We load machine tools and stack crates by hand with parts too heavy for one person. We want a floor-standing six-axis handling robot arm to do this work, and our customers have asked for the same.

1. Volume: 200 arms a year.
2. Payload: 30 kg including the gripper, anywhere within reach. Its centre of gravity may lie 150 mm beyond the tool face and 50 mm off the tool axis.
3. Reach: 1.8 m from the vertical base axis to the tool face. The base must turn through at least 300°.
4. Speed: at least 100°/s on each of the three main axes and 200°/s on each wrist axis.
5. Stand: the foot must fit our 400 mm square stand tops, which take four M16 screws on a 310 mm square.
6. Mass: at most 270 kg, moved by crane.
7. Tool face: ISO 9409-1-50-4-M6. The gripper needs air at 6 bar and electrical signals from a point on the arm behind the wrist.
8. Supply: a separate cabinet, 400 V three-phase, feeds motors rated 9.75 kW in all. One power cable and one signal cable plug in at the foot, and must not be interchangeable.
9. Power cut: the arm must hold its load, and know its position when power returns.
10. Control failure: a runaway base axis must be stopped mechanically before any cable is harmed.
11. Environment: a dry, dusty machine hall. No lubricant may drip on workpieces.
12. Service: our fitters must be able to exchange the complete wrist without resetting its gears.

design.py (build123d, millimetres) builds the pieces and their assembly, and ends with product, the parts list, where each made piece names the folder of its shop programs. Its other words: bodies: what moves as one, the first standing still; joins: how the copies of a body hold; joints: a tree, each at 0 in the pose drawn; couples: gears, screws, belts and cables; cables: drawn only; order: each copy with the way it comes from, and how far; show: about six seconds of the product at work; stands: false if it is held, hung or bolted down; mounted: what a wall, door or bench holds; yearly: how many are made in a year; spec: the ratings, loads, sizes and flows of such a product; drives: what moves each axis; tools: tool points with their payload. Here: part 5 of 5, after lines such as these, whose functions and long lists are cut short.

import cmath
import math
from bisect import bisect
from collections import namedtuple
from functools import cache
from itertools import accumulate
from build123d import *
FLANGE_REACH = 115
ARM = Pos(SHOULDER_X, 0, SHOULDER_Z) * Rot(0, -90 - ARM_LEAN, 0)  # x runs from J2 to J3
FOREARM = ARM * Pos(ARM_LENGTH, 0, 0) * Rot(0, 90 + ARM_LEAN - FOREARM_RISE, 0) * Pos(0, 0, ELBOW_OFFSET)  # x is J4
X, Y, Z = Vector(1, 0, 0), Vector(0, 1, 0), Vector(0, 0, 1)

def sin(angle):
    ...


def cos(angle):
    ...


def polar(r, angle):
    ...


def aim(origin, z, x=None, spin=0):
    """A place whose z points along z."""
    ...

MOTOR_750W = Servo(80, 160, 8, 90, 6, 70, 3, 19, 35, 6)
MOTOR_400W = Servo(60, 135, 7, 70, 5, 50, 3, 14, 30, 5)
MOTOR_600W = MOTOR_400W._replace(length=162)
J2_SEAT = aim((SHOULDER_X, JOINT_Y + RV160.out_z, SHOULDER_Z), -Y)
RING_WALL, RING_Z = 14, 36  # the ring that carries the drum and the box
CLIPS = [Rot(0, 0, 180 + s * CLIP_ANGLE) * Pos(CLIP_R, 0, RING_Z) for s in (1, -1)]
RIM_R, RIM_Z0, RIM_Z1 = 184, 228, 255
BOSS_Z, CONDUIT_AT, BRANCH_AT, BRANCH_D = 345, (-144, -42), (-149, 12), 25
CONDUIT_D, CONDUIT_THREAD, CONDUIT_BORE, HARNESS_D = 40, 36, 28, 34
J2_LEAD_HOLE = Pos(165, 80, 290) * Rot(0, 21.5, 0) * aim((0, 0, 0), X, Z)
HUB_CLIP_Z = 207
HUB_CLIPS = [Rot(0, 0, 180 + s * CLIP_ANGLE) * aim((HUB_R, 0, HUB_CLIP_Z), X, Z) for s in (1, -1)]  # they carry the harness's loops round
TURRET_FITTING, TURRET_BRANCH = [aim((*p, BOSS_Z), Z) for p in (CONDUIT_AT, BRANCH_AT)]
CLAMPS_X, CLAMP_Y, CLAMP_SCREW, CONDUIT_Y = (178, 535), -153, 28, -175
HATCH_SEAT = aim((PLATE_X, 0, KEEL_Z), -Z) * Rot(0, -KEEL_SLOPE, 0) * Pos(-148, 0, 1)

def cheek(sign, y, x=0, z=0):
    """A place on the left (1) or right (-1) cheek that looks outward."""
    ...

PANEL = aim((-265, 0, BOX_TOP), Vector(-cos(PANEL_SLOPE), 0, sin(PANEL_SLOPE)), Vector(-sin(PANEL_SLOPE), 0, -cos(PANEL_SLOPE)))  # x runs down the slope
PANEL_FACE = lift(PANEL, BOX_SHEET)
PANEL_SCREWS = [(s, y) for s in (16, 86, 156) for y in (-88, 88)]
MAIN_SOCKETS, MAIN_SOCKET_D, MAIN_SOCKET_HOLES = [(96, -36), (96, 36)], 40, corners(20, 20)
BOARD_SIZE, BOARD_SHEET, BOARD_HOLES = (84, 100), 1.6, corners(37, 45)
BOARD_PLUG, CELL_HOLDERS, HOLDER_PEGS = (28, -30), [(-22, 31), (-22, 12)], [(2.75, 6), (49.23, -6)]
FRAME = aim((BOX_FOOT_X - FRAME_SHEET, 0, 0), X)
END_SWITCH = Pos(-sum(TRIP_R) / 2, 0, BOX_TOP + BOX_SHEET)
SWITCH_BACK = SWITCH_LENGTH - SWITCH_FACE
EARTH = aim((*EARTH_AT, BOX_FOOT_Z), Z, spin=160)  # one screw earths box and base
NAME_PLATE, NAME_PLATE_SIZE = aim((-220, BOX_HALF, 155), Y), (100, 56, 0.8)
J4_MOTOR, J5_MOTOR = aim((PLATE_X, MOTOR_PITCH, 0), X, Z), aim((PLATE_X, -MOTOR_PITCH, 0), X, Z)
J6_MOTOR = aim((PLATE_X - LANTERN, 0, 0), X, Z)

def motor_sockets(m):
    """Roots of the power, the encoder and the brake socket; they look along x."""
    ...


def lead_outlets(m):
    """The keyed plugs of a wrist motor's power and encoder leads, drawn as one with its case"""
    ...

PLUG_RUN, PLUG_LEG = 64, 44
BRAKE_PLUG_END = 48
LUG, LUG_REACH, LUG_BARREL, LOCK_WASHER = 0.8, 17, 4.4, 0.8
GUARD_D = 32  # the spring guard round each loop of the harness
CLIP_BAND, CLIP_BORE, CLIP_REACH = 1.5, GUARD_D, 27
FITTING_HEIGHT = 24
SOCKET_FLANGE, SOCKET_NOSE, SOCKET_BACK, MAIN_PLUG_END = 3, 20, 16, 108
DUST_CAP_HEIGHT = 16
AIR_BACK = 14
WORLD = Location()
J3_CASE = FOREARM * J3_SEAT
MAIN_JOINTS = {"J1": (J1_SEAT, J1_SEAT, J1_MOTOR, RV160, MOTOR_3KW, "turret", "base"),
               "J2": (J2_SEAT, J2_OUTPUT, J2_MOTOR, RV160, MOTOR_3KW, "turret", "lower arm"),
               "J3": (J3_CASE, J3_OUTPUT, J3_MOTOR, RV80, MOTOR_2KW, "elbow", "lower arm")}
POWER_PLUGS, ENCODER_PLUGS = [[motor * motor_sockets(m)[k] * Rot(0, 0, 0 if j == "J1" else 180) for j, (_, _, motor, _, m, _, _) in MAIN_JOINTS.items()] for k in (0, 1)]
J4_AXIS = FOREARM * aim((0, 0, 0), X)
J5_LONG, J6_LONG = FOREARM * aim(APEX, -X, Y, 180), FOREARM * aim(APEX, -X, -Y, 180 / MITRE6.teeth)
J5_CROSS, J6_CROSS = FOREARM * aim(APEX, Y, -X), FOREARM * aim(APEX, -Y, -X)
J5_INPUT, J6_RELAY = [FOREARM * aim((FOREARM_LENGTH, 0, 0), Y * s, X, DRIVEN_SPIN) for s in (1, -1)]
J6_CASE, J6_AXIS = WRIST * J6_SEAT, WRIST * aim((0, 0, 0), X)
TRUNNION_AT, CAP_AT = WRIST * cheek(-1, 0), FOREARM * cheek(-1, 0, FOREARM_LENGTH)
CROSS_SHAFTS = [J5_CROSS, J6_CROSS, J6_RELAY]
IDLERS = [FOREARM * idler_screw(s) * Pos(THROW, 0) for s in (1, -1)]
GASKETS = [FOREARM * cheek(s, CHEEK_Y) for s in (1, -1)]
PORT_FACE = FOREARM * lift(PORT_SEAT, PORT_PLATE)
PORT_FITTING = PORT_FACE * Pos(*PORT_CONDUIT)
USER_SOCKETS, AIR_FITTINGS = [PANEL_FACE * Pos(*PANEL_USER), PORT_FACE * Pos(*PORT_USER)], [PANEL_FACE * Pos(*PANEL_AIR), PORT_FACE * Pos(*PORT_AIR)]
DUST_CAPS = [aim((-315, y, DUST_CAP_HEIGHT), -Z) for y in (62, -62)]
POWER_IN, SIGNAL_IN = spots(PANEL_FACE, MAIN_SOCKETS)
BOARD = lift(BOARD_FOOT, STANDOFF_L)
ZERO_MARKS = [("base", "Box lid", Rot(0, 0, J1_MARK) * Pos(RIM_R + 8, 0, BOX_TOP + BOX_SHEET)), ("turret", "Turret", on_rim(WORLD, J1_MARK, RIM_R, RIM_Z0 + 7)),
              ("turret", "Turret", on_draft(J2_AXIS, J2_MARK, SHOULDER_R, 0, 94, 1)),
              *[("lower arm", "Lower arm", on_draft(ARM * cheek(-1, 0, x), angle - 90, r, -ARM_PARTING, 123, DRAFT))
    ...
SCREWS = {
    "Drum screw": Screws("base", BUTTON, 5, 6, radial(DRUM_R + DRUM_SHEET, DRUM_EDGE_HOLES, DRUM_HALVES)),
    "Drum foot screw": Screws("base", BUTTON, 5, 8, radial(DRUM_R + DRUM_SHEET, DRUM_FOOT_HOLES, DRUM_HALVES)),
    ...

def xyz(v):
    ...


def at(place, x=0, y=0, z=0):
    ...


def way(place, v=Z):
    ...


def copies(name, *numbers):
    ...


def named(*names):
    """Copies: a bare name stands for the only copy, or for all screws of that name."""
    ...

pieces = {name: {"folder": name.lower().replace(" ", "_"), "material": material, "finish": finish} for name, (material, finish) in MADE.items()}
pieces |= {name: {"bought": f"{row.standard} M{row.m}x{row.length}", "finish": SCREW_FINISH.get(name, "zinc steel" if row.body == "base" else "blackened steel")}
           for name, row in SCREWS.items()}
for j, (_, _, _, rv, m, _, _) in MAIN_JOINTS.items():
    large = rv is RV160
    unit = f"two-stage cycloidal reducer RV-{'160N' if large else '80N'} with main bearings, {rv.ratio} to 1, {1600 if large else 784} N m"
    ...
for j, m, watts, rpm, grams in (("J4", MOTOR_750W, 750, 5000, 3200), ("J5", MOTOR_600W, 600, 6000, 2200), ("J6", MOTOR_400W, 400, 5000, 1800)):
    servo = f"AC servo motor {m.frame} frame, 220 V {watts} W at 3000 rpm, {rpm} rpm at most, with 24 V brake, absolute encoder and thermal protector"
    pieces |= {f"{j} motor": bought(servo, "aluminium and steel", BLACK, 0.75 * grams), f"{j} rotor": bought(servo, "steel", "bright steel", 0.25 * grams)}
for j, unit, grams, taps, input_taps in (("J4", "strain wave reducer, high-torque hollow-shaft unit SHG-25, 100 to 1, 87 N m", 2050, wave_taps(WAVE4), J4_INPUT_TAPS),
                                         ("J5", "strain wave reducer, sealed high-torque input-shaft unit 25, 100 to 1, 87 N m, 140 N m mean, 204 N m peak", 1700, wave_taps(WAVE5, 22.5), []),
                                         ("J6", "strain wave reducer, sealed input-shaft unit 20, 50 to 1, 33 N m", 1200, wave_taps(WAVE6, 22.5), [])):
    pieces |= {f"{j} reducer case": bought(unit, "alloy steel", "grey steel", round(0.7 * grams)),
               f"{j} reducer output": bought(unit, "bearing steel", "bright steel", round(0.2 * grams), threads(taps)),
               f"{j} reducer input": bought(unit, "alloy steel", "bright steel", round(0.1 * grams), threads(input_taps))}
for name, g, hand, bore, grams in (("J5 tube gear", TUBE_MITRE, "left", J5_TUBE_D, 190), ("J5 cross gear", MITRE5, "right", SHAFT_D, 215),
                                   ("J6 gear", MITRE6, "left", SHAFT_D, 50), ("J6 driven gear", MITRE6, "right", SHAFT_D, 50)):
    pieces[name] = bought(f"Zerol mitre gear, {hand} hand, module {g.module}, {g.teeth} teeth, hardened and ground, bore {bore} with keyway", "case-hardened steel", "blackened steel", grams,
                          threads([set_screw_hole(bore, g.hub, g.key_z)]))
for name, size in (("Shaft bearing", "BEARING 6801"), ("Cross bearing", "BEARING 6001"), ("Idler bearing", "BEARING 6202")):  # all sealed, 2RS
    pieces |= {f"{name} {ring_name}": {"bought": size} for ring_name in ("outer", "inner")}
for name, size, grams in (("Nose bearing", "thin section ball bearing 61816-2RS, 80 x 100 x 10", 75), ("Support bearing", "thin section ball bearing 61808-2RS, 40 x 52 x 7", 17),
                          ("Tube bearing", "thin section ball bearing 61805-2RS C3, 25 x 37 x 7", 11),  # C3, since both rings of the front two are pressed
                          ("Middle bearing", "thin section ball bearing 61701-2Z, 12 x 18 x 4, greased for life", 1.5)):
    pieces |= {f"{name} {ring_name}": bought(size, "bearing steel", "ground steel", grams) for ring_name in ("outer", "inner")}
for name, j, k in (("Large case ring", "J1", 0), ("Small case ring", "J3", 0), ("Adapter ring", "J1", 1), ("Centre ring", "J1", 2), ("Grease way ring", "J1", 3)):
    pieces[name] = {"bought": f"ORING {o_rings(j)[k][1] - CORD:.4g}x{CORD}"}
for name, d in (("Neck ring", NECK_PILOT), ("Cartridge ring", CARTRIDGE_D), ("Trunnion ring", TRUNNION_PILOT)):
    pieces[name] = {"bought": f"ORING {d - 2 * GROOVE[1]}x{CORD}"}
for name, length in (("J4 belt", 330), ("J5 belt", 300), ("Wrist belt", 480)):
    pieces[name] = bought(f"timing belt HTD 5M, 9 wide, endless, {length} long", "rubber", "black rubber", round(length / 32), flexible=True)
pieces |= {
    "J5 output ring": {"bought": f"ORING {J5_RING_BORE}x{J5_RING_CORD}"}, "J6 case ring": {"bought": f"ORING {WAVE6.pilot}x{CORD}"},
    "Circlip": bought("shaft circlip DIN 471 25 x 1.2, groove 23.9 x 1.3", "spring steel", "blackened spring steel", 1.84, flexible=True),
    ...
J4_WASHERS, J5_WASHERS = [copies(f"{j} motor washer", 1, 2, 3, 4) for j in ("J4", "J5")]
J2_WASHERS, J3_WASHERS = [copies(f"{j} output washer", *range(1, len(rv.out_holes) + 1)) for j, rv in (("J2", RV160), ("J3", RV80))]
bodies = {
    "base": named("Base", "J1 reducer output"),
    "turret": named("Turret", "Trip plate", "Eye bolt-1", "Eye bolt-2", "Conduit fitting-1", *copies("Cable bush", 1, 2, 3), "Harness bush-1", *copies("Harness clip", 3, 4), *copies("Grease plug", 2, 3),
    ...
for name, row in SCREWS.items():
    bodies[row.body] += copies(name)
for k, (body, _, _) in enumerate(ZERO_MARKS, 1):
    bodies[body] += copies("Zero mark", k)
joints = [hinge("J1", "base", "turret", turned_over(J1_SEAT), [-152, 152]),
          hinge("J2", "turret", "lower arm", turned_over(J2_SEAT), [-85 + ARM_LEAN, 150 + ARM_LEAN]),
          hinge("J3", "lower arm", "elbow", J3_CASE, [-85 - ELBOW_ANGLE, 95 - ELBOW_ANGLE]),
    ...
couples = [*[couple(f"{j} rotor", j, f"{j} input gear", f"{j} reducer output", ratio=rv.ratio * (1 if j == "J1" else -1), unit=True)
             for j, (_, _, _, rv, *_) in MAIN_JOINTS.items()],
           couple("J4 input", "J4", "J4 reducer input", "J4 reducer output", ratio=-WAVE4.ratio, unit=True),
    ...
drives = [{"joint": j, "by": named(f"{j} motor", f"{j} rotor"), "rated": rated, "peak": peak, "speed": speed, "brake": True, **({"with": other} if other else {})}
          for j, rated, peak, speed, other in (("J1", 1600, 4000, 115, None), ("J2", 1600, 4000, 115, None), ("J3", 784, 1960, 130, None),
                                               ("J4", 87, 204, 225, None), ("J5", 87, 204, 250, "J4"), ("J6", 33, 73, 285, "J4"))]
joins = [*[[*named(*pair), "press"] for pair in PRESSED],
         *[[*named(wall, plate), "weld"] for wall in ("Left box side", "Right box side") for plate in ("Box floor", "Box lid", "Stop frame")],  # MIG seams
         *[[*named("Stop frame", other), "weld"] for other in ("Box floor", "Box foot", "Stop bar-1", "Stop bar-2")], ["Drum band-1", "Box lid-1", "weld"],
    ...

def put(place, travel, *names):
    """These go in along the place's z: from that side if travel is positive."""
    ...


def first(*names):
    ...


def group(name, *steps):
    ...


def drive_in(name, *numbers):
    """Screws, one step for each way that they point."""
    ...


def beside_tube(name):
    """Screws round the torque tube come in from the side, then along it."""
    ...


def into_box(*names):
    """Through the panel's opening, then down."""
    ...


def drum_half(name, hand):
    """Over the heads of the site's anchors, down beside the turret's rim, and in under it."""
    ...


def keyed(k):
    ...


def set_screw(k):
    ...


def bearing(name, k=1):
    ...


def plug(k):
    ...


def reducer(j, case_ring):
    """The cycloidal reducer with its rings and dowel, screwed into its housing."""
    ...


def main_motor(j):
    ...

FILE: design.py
def spindle(n, shaft, housing, o_ring_name, gear):
    """A cross shaft in its seal and two bearings, with its mitre gear. The inner bearing goes onto the shaft first, so that no press force passes through its balls."""
    place = CROSS_SHAFTS[n]
    return [first(housing), put(place, -15, o_ring_name), put(place, 20, f"Cross seal-{n + 1}"),
            group(f"spindle {n + 1}", first(shaft), put(place, 65, *bearing("Cross bearing", 2 * n + 1))), put(place, -70, f"@spindle {n + 1}"),
            put(place, 40, *bearing("Cross bearing", 2 * n + 2)), keyed(5 + 2 * n), put(place, -25, gear), set_screw(3 + 2 * n)]


def belt_pulley(n, wheel):
    place = CROSS_SHAFTS[n]
    return [put(place, 30, f"Pulley spacer-{n + 1}"), keyed(6 + 2 * n), put(place, 30, wheel), set_screw(4 + 2 * n)]


order = group(
    "robot", first("Base"), plug(1), put(WORLD, 10, "Harness clip-1", "Harness clip-2"), drive_in("Clip screw"),
    group("box", first("Box floor"), put(WORLD, 10, "Box foot"),
          group("frame", first("Stop frame"), put(FRAME, -10, "Stop bar-2"), put(FRAME, -10, "Stop bar-1")), put(WORLD, 20, "@frame"),
          put(cheek(1, 0), 30, "Left box side"), put(cheek(-1, 0), 30, "Right box side"), group("lid", first("Box lid"), put(FRAME, 10, "Drum band")), put(WORLD, 20, "@lid"),
          put(cheek(1, 0), -10, "Drum bracket-1"), put(cheek(-1, 0), -10, "Drum bracket-2"), drive_in("Seam screw"),
          put(NAME_PLATE, 5, "Name plate"), into_box(*copies("Standoff", 1, 2, 3, 4)), into_box("Battery board"),
          drive_in("Board screw"), put(WORLD, 100, "Stop block"), drive_in("Stop screw"), put(WORLD, 30, "Stop collar"), put(WORLD, 50, "End switch")),
    put(aim((0, 0, 0), -X), 60, "@box"), drive_in("Box screw"), put(WORLD, 8, "Lock washer"), put(WORLD, 8, "Earth lug"), drive_in("Earth screw"),
    group("panel", first("Connector panel"), put(PANEL, 25, "Main socket", "Signal socket", "User socket-1", "Air fitting-1"), drive_in("Socket screw"), drive_in("Base user screw")),
    put(PANEL, 30, "@panel"), drive_in("Panel screw"), put(PANEL, 25, "Main plug", "Signal plug"), put(aim((0, 0, 0), -X), 60, "Dust cap-1", "Dust cap-2"),
    group("turret", first("Turret"), put(WORLD, 25, "Eye bolt-1", "Eye bolt-2", "Conduit fitting-1", "Cable bush-1"), put(J2_LEAD_HOLE, 12, "Cable bush-2"),
          put(WORLD, -12, "Cable bush-3", "Harness bush-1"), put(HUB_CLIPS[0], 10, "Harness clip-3"), put(HUB_CLIPS[1], 10, "Harness clip-4"), drive_in("Hub clip screw"), put(WORLD, -10, "Trip plate"), drive_in("Lug screw"), plug(2), plug(3),
          reducer("J1", "Large case ring-1"), reducer("J2", "Large case ring-2")),
    put(WORLD, 120, "@turret"), drive_in("J1 output screw"), main_motor("J1"), main_motor("J2"),
    put(J2_SEAT, 30, "Lower arm"), put(J2_SEAT, 20, *J2_WASHERS), drive_in("J2 output screw"),
    group("elbow", first("Elbow housing"), put(J4_AXIS, -12, "Plate dowel-1", "Plate dowel-2"), put(J4_AXIS, 30, *bearing("Nose bearing")),
          group("J4 reducer", first("J4 reducer case", "J4 reducer output", "J4 reducer input"), put(J4_AXIS, 10, "Torque tube"), beside_tube("J4 output screw"),
                put(J4_AXIS, -10, "J4 input pulley"), drive_in("J4 pulley screw")),
          put(J4_AXIS, -540, "@J4 reducer"), drive_in("J4 case screw"), put(J4_AXIS, 20, "Nose seal"), reducer("J3", "Small case ring")),
    put(J3_CASE, -30, "@elbow"), put(J3_CASE, 20, *J3_WASHERS), drive_in("J3 output screw"), main_motor("J3"), [plug(k) for k in (4, 5, 6, 7, 8, 13)],

    group("wrist", first("J4 flange"), put(J4_AXIS, 20, "Quill seal"), put(J4_AXIS, 10, *bearing("Tube bearing", 1)), put(J4_AXIS, 85, "Neck ring"),
          put(J5_LONG, 160, "J5 tube"), put(J5_LONG, 565, *bearing("Tube bearing", 2)), put(J5_LONG, 555, "Tube shim-2"), put(J5_LONG, 555, "Circlip-2"),
          put(J5_LONG, -55, "Tube shim-1"), put(J5_LONG, -55, "Circlip-1"), put(J5_LONG, -55, "Gear spacer"), keyed(1), put(J5_LONG, -30, "J5 tube gear"), set_screw(1),
          put(J5_LONG, -25, "Shaft seal"),
          group("J6 shaft", first("J6 shaft"), put(J6_LONG, -25, *bearing("Shaft bearing", 1)), put(J6_LONG, -20, "Gear shim"), keyed(3), put(J6_LONG, -20, "J6 gear-1"), set_screw(2)),
          put(J6_LONG, -720, "@J6 shaft"), put(J6_LONG, 230, *bearing("Middle bearing")),  # a thin sleeve leads the shaft through the seal, and a long one drives the middle bearing
          put(J6_LONG, 20, *bearing("Shaft bearing", 2)), put(J4_AXIS, 180, "Fork"), drive_in("Neck screw"), plug(9), plug(10), put(J4_AXIS, 15, "End cap"),
          group("J5 cartridge", spindle(0, "J5 cross shaft", "Bearing cartridge-1", "Cartridge ring-1", "J5 cross gear"), belt_pulley(0, "Wrist driver pulley-1")),
          put(J5_CROSS, 75, "@J5 cartridge"),
          group("J6 cartridge", spindle(1, "J6 cross shaft-1", "Bearing cartridge-2", "Cartridge ring-2", "J6 driven gear-1"), belt_pulley(1, "Wrist driver pulley-2")),
          put(J6_CROSS, 80, "@J6 cartridge"), drive_in("Cartridge screw"),
          group("wrist body", first("Wrist body"), put(J5_INPUT, 30, "J5 output ring"), plug(11), plug(12)), put(J6_AXIS, 130, "@wrist body"),
          put(J5_INPUT, 65, "J5 reducer case", "J5 reducer output", "J5 reducer input"), drive_in("J5 case screw"), drive_in("J5 output screw"),
          group("trunnion", spindle(2, "J6 cross shaft-2", "Trunnion", "Trunnion ring", "J6 gear-2"), put(J6_RELAY, 50, *bearing("Support bearing"))),
          put(J6_RELAY, 80, "@trunnion"), drive_in("Trunnion screw"), put(CAP_AT, 50, "Bearing cap"), drive_in("Bearing cap screw"),
          group("J6 reducer", first("J6 reducer case", "J6 reducer output", "J6 reducer input"), put(J6_AXIS, -50, "J6 case ring"), put(J6_AXIS, -20, "J6 driven gear-2"), set_screw(10)),
          put(J6_AXIS, 55, "@J6 reducer"), drive_in("J6 case screw"), put(J6_AXIS, 10, "Tool flange"), drive_in("Tool flange screw"),
          put(J5_INPUT, 25, "Wrist belt-1"), put(J5_INPUT, 30, "Wrist driven pulley-1"), set_screw(9), put(J6_RELAY, 25, "Wrist belt-2"), belt_pulley(2, "Wrist driven pulley-2"),
          [step for k, idler in enumerate(IDLERS, 1) for step in (group(f"idler {k}", first(f"Idler eccentric-{k}"), put(idler, -15, *bearing("Idler bearing", k))), put(idler, 20, f"@idler {k}"))],
          drive_in("Idler screw"), [put(GASKETS[k - 1], 25, f"{name}-{k}") for k in (1, 2) for name in ("Wrist gasket", "Wrist cover")], drive_in("Wrist cover screw")),
    put(J4_AXIS, 575, "@wrist"), drive_in("Tube screw"),
    put(J4_AXIS, -45, "J4 belt"), put(J4_AXIS, -45, "Circlip-3"), keyed(2), put(J4_AXIS, -45, "J5 tube pulley"), put(J4_AXIS, -30, "Circlip-4"), put(J4_AXIS, -30, "J5 belt"),
    group("motor plate", first("Motor plate"), put(J4_AXIS, -10, *copies("Cover post", 1, 2, 3, 4), "Harness bush-2"), drive_in("Post screw")),
    put(J4_AXIS, -35, "@motor plate"), drive_in("Plate screw"), put(J4_AXIS, -25, *bearing("Tube bearing", 3)),
    group("J4 servo", first("J4 motor", "J4 rotor"), put(J4_AXIS, 30, "J4 motor pulley"), set_screw(11)),
    put(J4_AXIS, -50, "@J4 servo"), put(J4_AXIS, -10, *J4_WASHERS), drive_in("J4 motor screw"),
    group("J5 servo", first("J5 motor", "J5 rotor"), put(J4_AXIS, 30, "J5 motor pulley"), set_screw(12)),
    put(J4_AXIS, -40, "@J5 servo"), put(J4_AXIS, -10, *J5_WASHERS), drive_in("J5 motor screw"),
    keyed(4), put(J4_AXIS, -20, "Coupling"), put(J4_AXIS, -50, "Motor lantern"), put(J4_AXIS, -40, "J6 motor", "J6 rotor"), drive_in("J6 motor screw"),
    put(J4_AXIS, -230, "Rear cover"), drive_in("Rear cover screw"), put(FOREARM * HATCH_SEAT, 10, "Hatch"), drive_in("Hatch screw"),
    group("port plate", first("Port plate"), put(PORT_FACE, 25, "User socket-2", "Air fitting-2", "Conduit fitting-2"), drive_in("Port user screw")),
    put(PORT_FACE, 20, "@port plate"), drive_in("Port screw"),
    put(J2_SEAT, 60, "Conduit clamp-1", "Conduit clamp-2"), drive_in("Clamp screw"), put(J2_SEAT, 50, "Arm cover"), drive_in("Arm cover screw"),
    [put(place, 5, f"Zero mark-{k}") for k, (_, _, place) in enumerate(ZERO_MARKS, 1)],
    group("left drum", first("Drum-1"), put(cheek(1, 0), -30, "Drum liner-1"), put(FRAME, -10, "Drum strap"), drive_in("Drum screw", 1, 2)), drum_half("@left drum", 1),
    group("right drum", first("Drum-2"), put(cheek(-1, 0), -30, "Drum liner-2")), drum_half("@right drum", -1),
    drive_in("Drum screw", *range(3, len(SCREWS["Drum screw"].places) + 1)), drive_in("Drum foot screw"))["steps"]

# ---------------------------------------------------------------- cables
def via(body, frame, *rows):
    """Stations of a cable's way: a point and its heading."""
    return [(body, (frame * Pos(row[:3])).position, Vector(way(frame, Vector(row[3:]))).normalized()) for row in rows]


def in_drum(body, angle, z, turning, rising=0):
    return via(body, Rot(0, 0, angle), (LOOP_R, 0, z, 0, turning, rising))


def guarded(hand):
    """From clip to clip: round the pedestal, up through a U and back. The U rolls half as far as J1 turns."""
    (low, high), in_clip = LOOP_Z, (-CLIP_REACH, 0, CLIP_BORE / 2 + CLIP_BAND, 0, hand, 0)
    apex = LOOP_TURN + math.degrees((high - low) / 2 / LOOP_R)
    return [*via("base", CLIPS[hand < 0], in_clip), *[s for a in (100, LOOP_TURN) for s in in_drum("base", 180 + a * hand, low, hand)],
            *in_drum("base", 180 + apex * hand, (low + high) / 2, 0, 1),
            *[s for a in (LOOP_TURN, 100) for s in in_drum("turret", 180 + a * hand, high, -hand)], *via("turret", HUB_CLIPS[hand < 0], in_clip)]


def rolling_loop(hand, way_up):
    """Through the stop frame, along the guard, and up through the turret's floor."""
    return [*via("base", WORLD, (-205, -16 * hand, 87, 1, -0.4 * hand, -0.1), (-140, -56 * hand, 85, 1, -0.9 * hand, -0.2)), *guarded(hand),
            *in_drum("turret", math.degrees(cmath.phase(complex(*way_up))) + 16 * hand, LOOP_Z[1], -hand),
            *via("turret", WORLD, (*way_up, RIM_Z0 - 6, 0, 0, 1), (*way_up, BOSS_Z, 0, 0, 1))]


def strand(route, r, angle, across):
    """One lead of a bundle. It keeps its place in the section, which is given at the last station."""
    lead, before = [], route[-1][2]
    for body, point, heading in reversed(route):
        across -= (before + heading) * (across.dot(heading) / (1 + before.dot(heading)))
        lead.insert(0, (body, point + (across * cos(angle) + across.cross(heading) * sin(angle)) * r, heading))
        before = heading
    return lead


def swerve(a, b):
    """From one station to the next, with the turning point of an S between them."""
    chord = (b[1] - a[1]).normalized()
    return [(b[0], (a[1] + b[1]) / 2, chord * (2 * chord.dot(a[2])) - a[2]), b]


def cable(d, finish, stations):
    return {"d": d, "finish": finish, "through": [[body, [round(c, 2) for c in point], xyz(heading)] for body, point, heading in stations]}


def pin(socket, r=0, angle=0):
    return via("base", socket, (*polar(r, angle), -SOCKET_BACK, 0, 0, -1))


def into_plug(body, plug):
    return via(body, plug, (PLUG_LEG, 0, PLUG_RUN - 2, -1, 0, 0))


def brake_lead(joint, way_out):
    """The brake's pair leaves the orange lead at its plug's clamp, and loops to the brake's own plug."""
    _, _, motor, _, m, body, _ = MAIN_JOINTS[joint]
    power, _, brake = [root.position for root in motor_sockets(m)]
    x, y = power.X + PLUG_RUN - 2, way_out * PLUG_LEG
    past = [(x, brake.Y - 20, brake.Z, 0, 1, 0)] * (way_out < 0)
    return via(body, motor, (x, y, power.Z, 0, way_out, 0), (x, y + 17 * way_out, (power.Z + brake.Z) / 2, 0, 0, -1), (x, y, brake.Z, 0, -way_out, 0), *past,
               (brake.X + BRAKE_PLUG_END, brake.Y, brake.Z, -1, 0, 0))


# Each loop is tied into a greased, close-wound spring guard, whose ends the clips grip. It holds the U at 63 radius, carries the upper run and takes the rub.
# The guard runs 3.5 clear of the drum's bore, and the loops last to 188 degrees of J1 either way, past the stop's whole stroke.
LOOP_R, LOOP_Z, LOOP_TURN, LEAD_R = 148, (RING_Z + CLIP_BAND + GUARD_D / 2, HUB_CLIP_Z - CLIP_REACH), 146, 9.5
ORANGE, GREEN, DARK = "#f07838 plastic", "#3f9e55 plastic", "black plastic"
CONDUIT = [*via("turret", TURRET_FITTING, (0, 0, 6, 0, 0, 1), (0, 0, FITTING_HEIGHT + 6, 0, 0, 1)),
           *via("turret", WORLD, (-150, -105, 432, 0, -1, -0.05), (-148, -190, 382, 0.2, -0.6, -0.8), (-99, -242, 303, 0.7, -0.35, -0.68),
                (10, -268, 261, 1, -0.05, 0), (128, -254, 295, 0.78, 0.2, 0.6), (203, -228, 421, 0.2, 0.14, 1)),  # the low loop passes outside the stop block
           *via("lower arm", ARM, (75, -205, 16, 1, 0.3, -0.25), *[(x + dx, CONDUIT_Y, 0, 1, 0, 0) for x in CLAMPS_X for dx in (-12, 12)], (644, -226, 30, 1, -0.7, 0.62)),
           *via("elbow", FOREARM, (-110, -282, -178, -0.85, -0.1, 0.55), (-184, -256, -64, -0.25, 0.55, 1)),
           *via("elbow", PORT_FITTING, (0, 0, FITTING_HEIGHT + 2, 0, 0, -1), (0, 0, 6, 0, 0, -1))]
TRUNK = [*rolling_loop(1, CONDUIT_AT), *CONDUIT[1:-1], *via("elbow", PORT_FITTING, (0, 0, -7, 0, 0, -1))]
BRANCH = [*rolling_loop(-1, BRANCH_AT), *via("turret", WORLD, (-125, 44, 380, 0.6, 0.8, 0), (-78, 88, 338, 0.6, 0.35, -0.75), (-20, 100, 288, 1, 0, -0.3))]


def trunk_lead(start, r, angle, *rows):
    """From the base through the conduit, and on inside the rear cover. A lead that rises over the J5 motor starts with an S."""
    lead, rest = start + strand(TRUNK, r, angle, Vector(way(FOREARM, X))), via("elbow", FOREARM, *rows)
    return lead + (swerve(lead[-1], rest[0]) + rest[1:] if rows[0][3:] == (0, 1, 0) else rest)


def outlet(motor, m, k):
    return via("elbow", FOREARM * motor * lead_outlets(m)[k], (0, 0, 0, 0, 0, -1))


def branch_lead(start, angle, *rows):
    return start + strand(BRANCH, 6, angle, Y) + via("turret", WORLD, *rows)


def to_j2(dy):
    """Past the J1 motor, through the pylon and out of its front."""
    return via("turret", WORLD, (70, 88 + dy, 297, 1, -0.15, 0.2)) + via("turret", J2_LEAD_HOLE, (0, -dy, -22, 0, 0, 1), (0, -dy, 4, 0, 0, 1))


def to_j3(dz):
    """Under the J5 motor, through the motor plate and the keel, into the pocket of the J3 motor."""
    return ((-174 + dz, -78, -43, 0.1, 1, -0.05), (-166 + dz, -36, -46, 0.2, 1, -0.35), (-152 + dz, -4, -88, 0.4, 0.3, -1),
            (-116, 7, -112 + dz, 1, 0.05, -0.1), (-87, 11, -113 + dz, 0.93, 0.36, -0.1), (-65 + dz / 2, 48, -116 + dz, 0.05, 1, -0.1))


# Rails, all but the 3.6 V from the cabinet, which holds their fuses and whose two stop channels cut the amplifiers and drop the brakes:
#   400 V three-phase, 8 A rated and 18 A peak to J1 and J2, 5 A and 10 A to J3: one amplifier each, orange leads of 4 x 1 mm2
#   220 V three-phase, 2.5 A rated and 6 A peak to J4, 4.5 A and 9 A to J5, 2.8 A and 6 A to J6: one amplifier each, orange leads of 4 x 0.75 mm2
#   earth: the fourth core of each orange lead goes to its motor's frame, and a wire of its own to the earth screw
#   24 V, 0.9 A a brake (0.4 A in the wrist motors): one brake output each, a pair in that motor's orange lead
#   5 V, 0.15 A an encoder, and its data pair: the amplifier's encoder input, by that motor's green lead
#   3.6 V, 0.2 mA, from the two cells on the battery board, through its fuse: keeps the encoders' turn counts, a pair in each green lead
#   24 V, 2 A and air at 6 bar for the gripper: from the panel to the port plate
#   8.2 V, 3 mA to J1's end switch: from an input of the cabinet's stop circuit, by a lead of its own
# The leads are cut, crimped and tested on the bench, drawn through the grommets and fittings with bare contacts, and then clicked into their shells.
# The conduit's leads part at in-line plugs behind the port plate, so that the rear cover comes off; they are drawn unbroken
cables = [
    cable(14, ORANGE, via("base", POWER_IN, (0, 0, MAIN_PLUG_END, 0, 0, 1)) + via("base", WORLD, (-480, 36, 148, -1, 0, -0.4), (-600, 36, 72, -1, 0, -0.75), (-740, 36, 7, -1, 0, 0))),
    cable(11, GREEN, via("base", SIGNAL_IN, (0, 0, MAIN_PLUG_END, 0, 0, 1)) + via("base", WORLD, (-462, -36, 146, -1, 0, -0.8), (-550, -36, 66, -1, 0, -0.8), (-680, -36, 5.5, -1, 0, 0))),
    cable(CONDUIT_D, DARK, CONDUIT), *[cable(GUARD_D, "zinc steel", guarded(hand)) for hand in (1, -1)],
    *[cable(4, DARK, brake_lead(j, 1 if j == "J1" else -1)) for j in MAIN_JOINTS],
    cable(9, ORANGE, branch_lead(pin(POWER_IN, 13, 90), 0, (32, 102, 328, 0, 0, 1), (-35, 104, 405, -1, 0, 0.45), (-95, 92, 423, -1, -0.4, 0)) + into_plug("turret", POWER_PLUGS[0])),  # J1
    cable(6, GREEN, branch_lead(pin(SIGNAL_IN, 13, 90), 270, (24, 88, 335, 0, 0, 1), (-40, 88, 430, -0.75, 0, 0.7), (-92, 74, 488, -0.6, -0.6, 0.5)) + into_plug("turret", ENCODER_PLUGS[0])),
    cable(9, ORANGE, branch_lead(pin(POWER_IN, 13, 150), 180) + to_j2(4.5)
          + via("turret", WORLD, (198, 114, 268, 0, 0.85, -0.4), (174, 164, 260, -0.8, 0.55, 0.25), (142, 178, 322, 0.05, 0.15, 1)) + into_plug("turret", POWER_PLUGS[1])),  # J2
    cable(6, GREEN, branch_lead(pin(SIGNAL_IN, 13, 150), 90) + to_j2(-5)
          + via("turret", WORLD, (210, 110, 262, 0, 0.85, -0.45), (182, 174, 252, -0.75, 0.65, 0.2), (146, 236, 338, 0.1, 0.45, 1)) + into_plug("turret", ENCODER_PLUGS[1])),
    cable(9, ORANGE, trunk_lead(pin(POWER_IN), 0, 0, (-185, -110, -16, 0.15, 0.25, -1), *to_j3(-5), (-83, 98, -152, -0.4, 0.6, -0.7), (-126, 130, -250, -0.1, 0.15, -1)) + into_plug("elbow", POWER_PLUGS[2])),  # J3
    cable(6, GREEN, trunk_lead(pin(SIGNAL_IN), LEAD_R, 320, (-170, -113, -16, 0.25, 0.2, -1), *to_j3(4), (-72, 112, -132, -0.15, 0.85, -0.5), (-82, 194, -248, -0.05, 0.4, -1)) + into_plug("elbow", ENCODER_PLUGS[2])),
    cable(7, ORANGE, trunk_lead(pin(POWER_IN, 13, 210), LEAD_R, 50, (-187, -88, 46, 0, 1, 0)) + outlet(J4_MOTOR, MOTOR_750W, 0)),  # J4
    cable(5, GREEN, trunk_lead(pin(SIGNAL_IN, 13, 210), LEAD_R, 165, (-205, -112, 28, -0.45, 0.3, 0.85), (-232, -88, 46, -0.7, 0.7, 0), (-262, -30, 46, 0, 1, 0)) + outlet(J4_MOTOR, MOTOR_750W, 1)),
    cable(7, ORANGE, trunk_lead(pin(POWER_IN, 13, 270), LEAD_R, 8, (-177, -92, 36, 0, 1, 0)) + outlet(J5_MOTOR, MOTOR_600W, 0)),  # J5
    cable(5, GREEN, trunk_lead(pin(SIGNAL_IN, 13, 270), LEAD_R, 200, (-214, -113, 18, -0.65, 0.2, 0.7), (-250, -101, 35, -0.8, 0.6, 0.05)) + outlet(J5_MOTOR, MOTOR_600W, 1)),
    cable(7, ORANGE, trunk_lead(pin(POWER_IN, 13, 330), LEAD_R, 92, (-198, -88, 46, 0, 1, 0), (-221, -27, 46, -0.1, 1, 0)) + outlet(J6_MOTOR, MOTOR_400W, 0)),  # J6
    cable(5, GREEN, trunk_lead(pin(SIGNAL_IN, 13, 330), LEAD_R, 130, (-200, -113, 34, -0.4, 0.35, 0.85), (-228, -96, 51, -0.85, 0.5, 0), (-283, -26, 45.5, 0, 1, 0)) + outlet(J6_MOTOR, MOTOR_400W, 1)),
    cable(6, DARK, trunk_lead(pin(USER_SOCKETS[0]) + via("base", WORLD, (-262, 0, 82, 1, 0, 0.35)), LEAD_R, 278, (-210, -110, -8, -1, 0, 0), (-246, -108, -3, -1, 0, 0.1))
          + via("elbow", USER_SOCKETS[1], (0, 0, -SOCKET_BACK, 0, 0, 1))),  # gripper signals
    cable(6, "blue plastic", trunk_lead(via("base", AIR_FITTINGS[0], (0, 0, -AIR_BACK + 2, 0, 0, -1)) + via("base", WORLD, (-250, -3, 138, 0, -0.1, -1)), LEAD_R, 238, (-216, -110, 6, -1, 0, 0.35))
          + via("elbow", AIR_FITTINGS[1], (0, 0, -AIR_BACK + 2, 0, 0, 1))),  # gripper air
    cable(4, DARK, pin(SIGNAL_IN, 13, 30) + via("base", BOARD, (-10, -32, 40, 1, -0.1, -0.55), (BOARD_PLUG[0], BOARD_PLUG[1], BOARD_SHEET + 8, 0, 0, -1))),  # backup cell
    cable(4, DARK, pin(SIGNAL_IN, 13, 180) + via("base", WORLD, (-252, -20, 146, 0.3, 0.5, 0.8)) + via("base", END_SWITCH, (0, 0, -SWITCH_BACK, 0, 0, 1))),  # J1's end switch
    cable(3.5, "green-yellow plastic", pin(POWER_IN, 13, 30) + via("base", WORLD, (-226, 30, 78, 0.8, -0.35, -0.5)) + via("base", EARTH, (LUG_REACH, 0, LOCK_WASHER + LUG_BARREL / 2, -1, 0, 0))),  # earth
    *[cable(1.5, DARK, via("base", PANEL_FACE, (PANEL_SCREWS[-1][0], -s * PANEL_SCREWS[-1][1], 2, 0.8, 0, 0.6)) + via("base", WORLD, (-352, 78 * s, 24, 0, -0.3 * s, -1))
            + via("base", cap, (-MAIN_SOCKET_D / 2 - 2, 0, DUST_CAP_HEIGHT / 2, 1, 0, 0))) for s, cap in zip((1, -1), DUST_CAPS)]]  # lanyards


product = {
    "name": "Six-axis handling robot, 1.8 m, 30 kg",
    "yearly": 200,
    "pieces": pieces, "bodies": bodies, "joins": joins, "joints": joints, "couples": couples, "drives": drives, "cables": cables, "order": order,
    "tools": [{"on": "Tool flange-1", "at": at(J6_AXIS, z=FLANGE_REACH), "payload_kg": 30}],
    "stands": False, "mounted": named("Base"),
    "show": [{"move": {"J1": -55, "J2": 62, "J3": 12, "J5": -19}, "seconds": 1.4},
             {"move": {"J2": 35, "J3": 25, "J5": 21, "J6": 90}, "seconds": 0.8},
             {"move": {"J1": 120, "J2": 25, "J3": 35, "J4": 90, "J5": -90, "J6": 200}, "seconds": 2},
             {"move": {"J2": 70, "J3": 30, "J4": 0, "J5": -9, "J6": 0}, "seconds": 1.1},
             {"move": {"J1": 0, "J2": 0, "J3": 0, "J5": 0}, "seconds": 1.4}],
    "spec": {"grams": 220000,
             "volts": 400, "watts": 9750,
             "loads": [{"on": "Tool flange-1", "newtons": 295, "way": [0, 0, -1], "at": at(J6_AXIS, z=FLANGE_REACH)}],
             "flows": [{"of": "air", "bar": 6, "in": at(AIR_FITTINGS[0], z=8), "out": at(AIR_FITTINGS[1], z=8), "bore": 4}],
             "mates": [["Tool flange-1", "PCD 50"], ["Base-1", "holes 310"]]}}
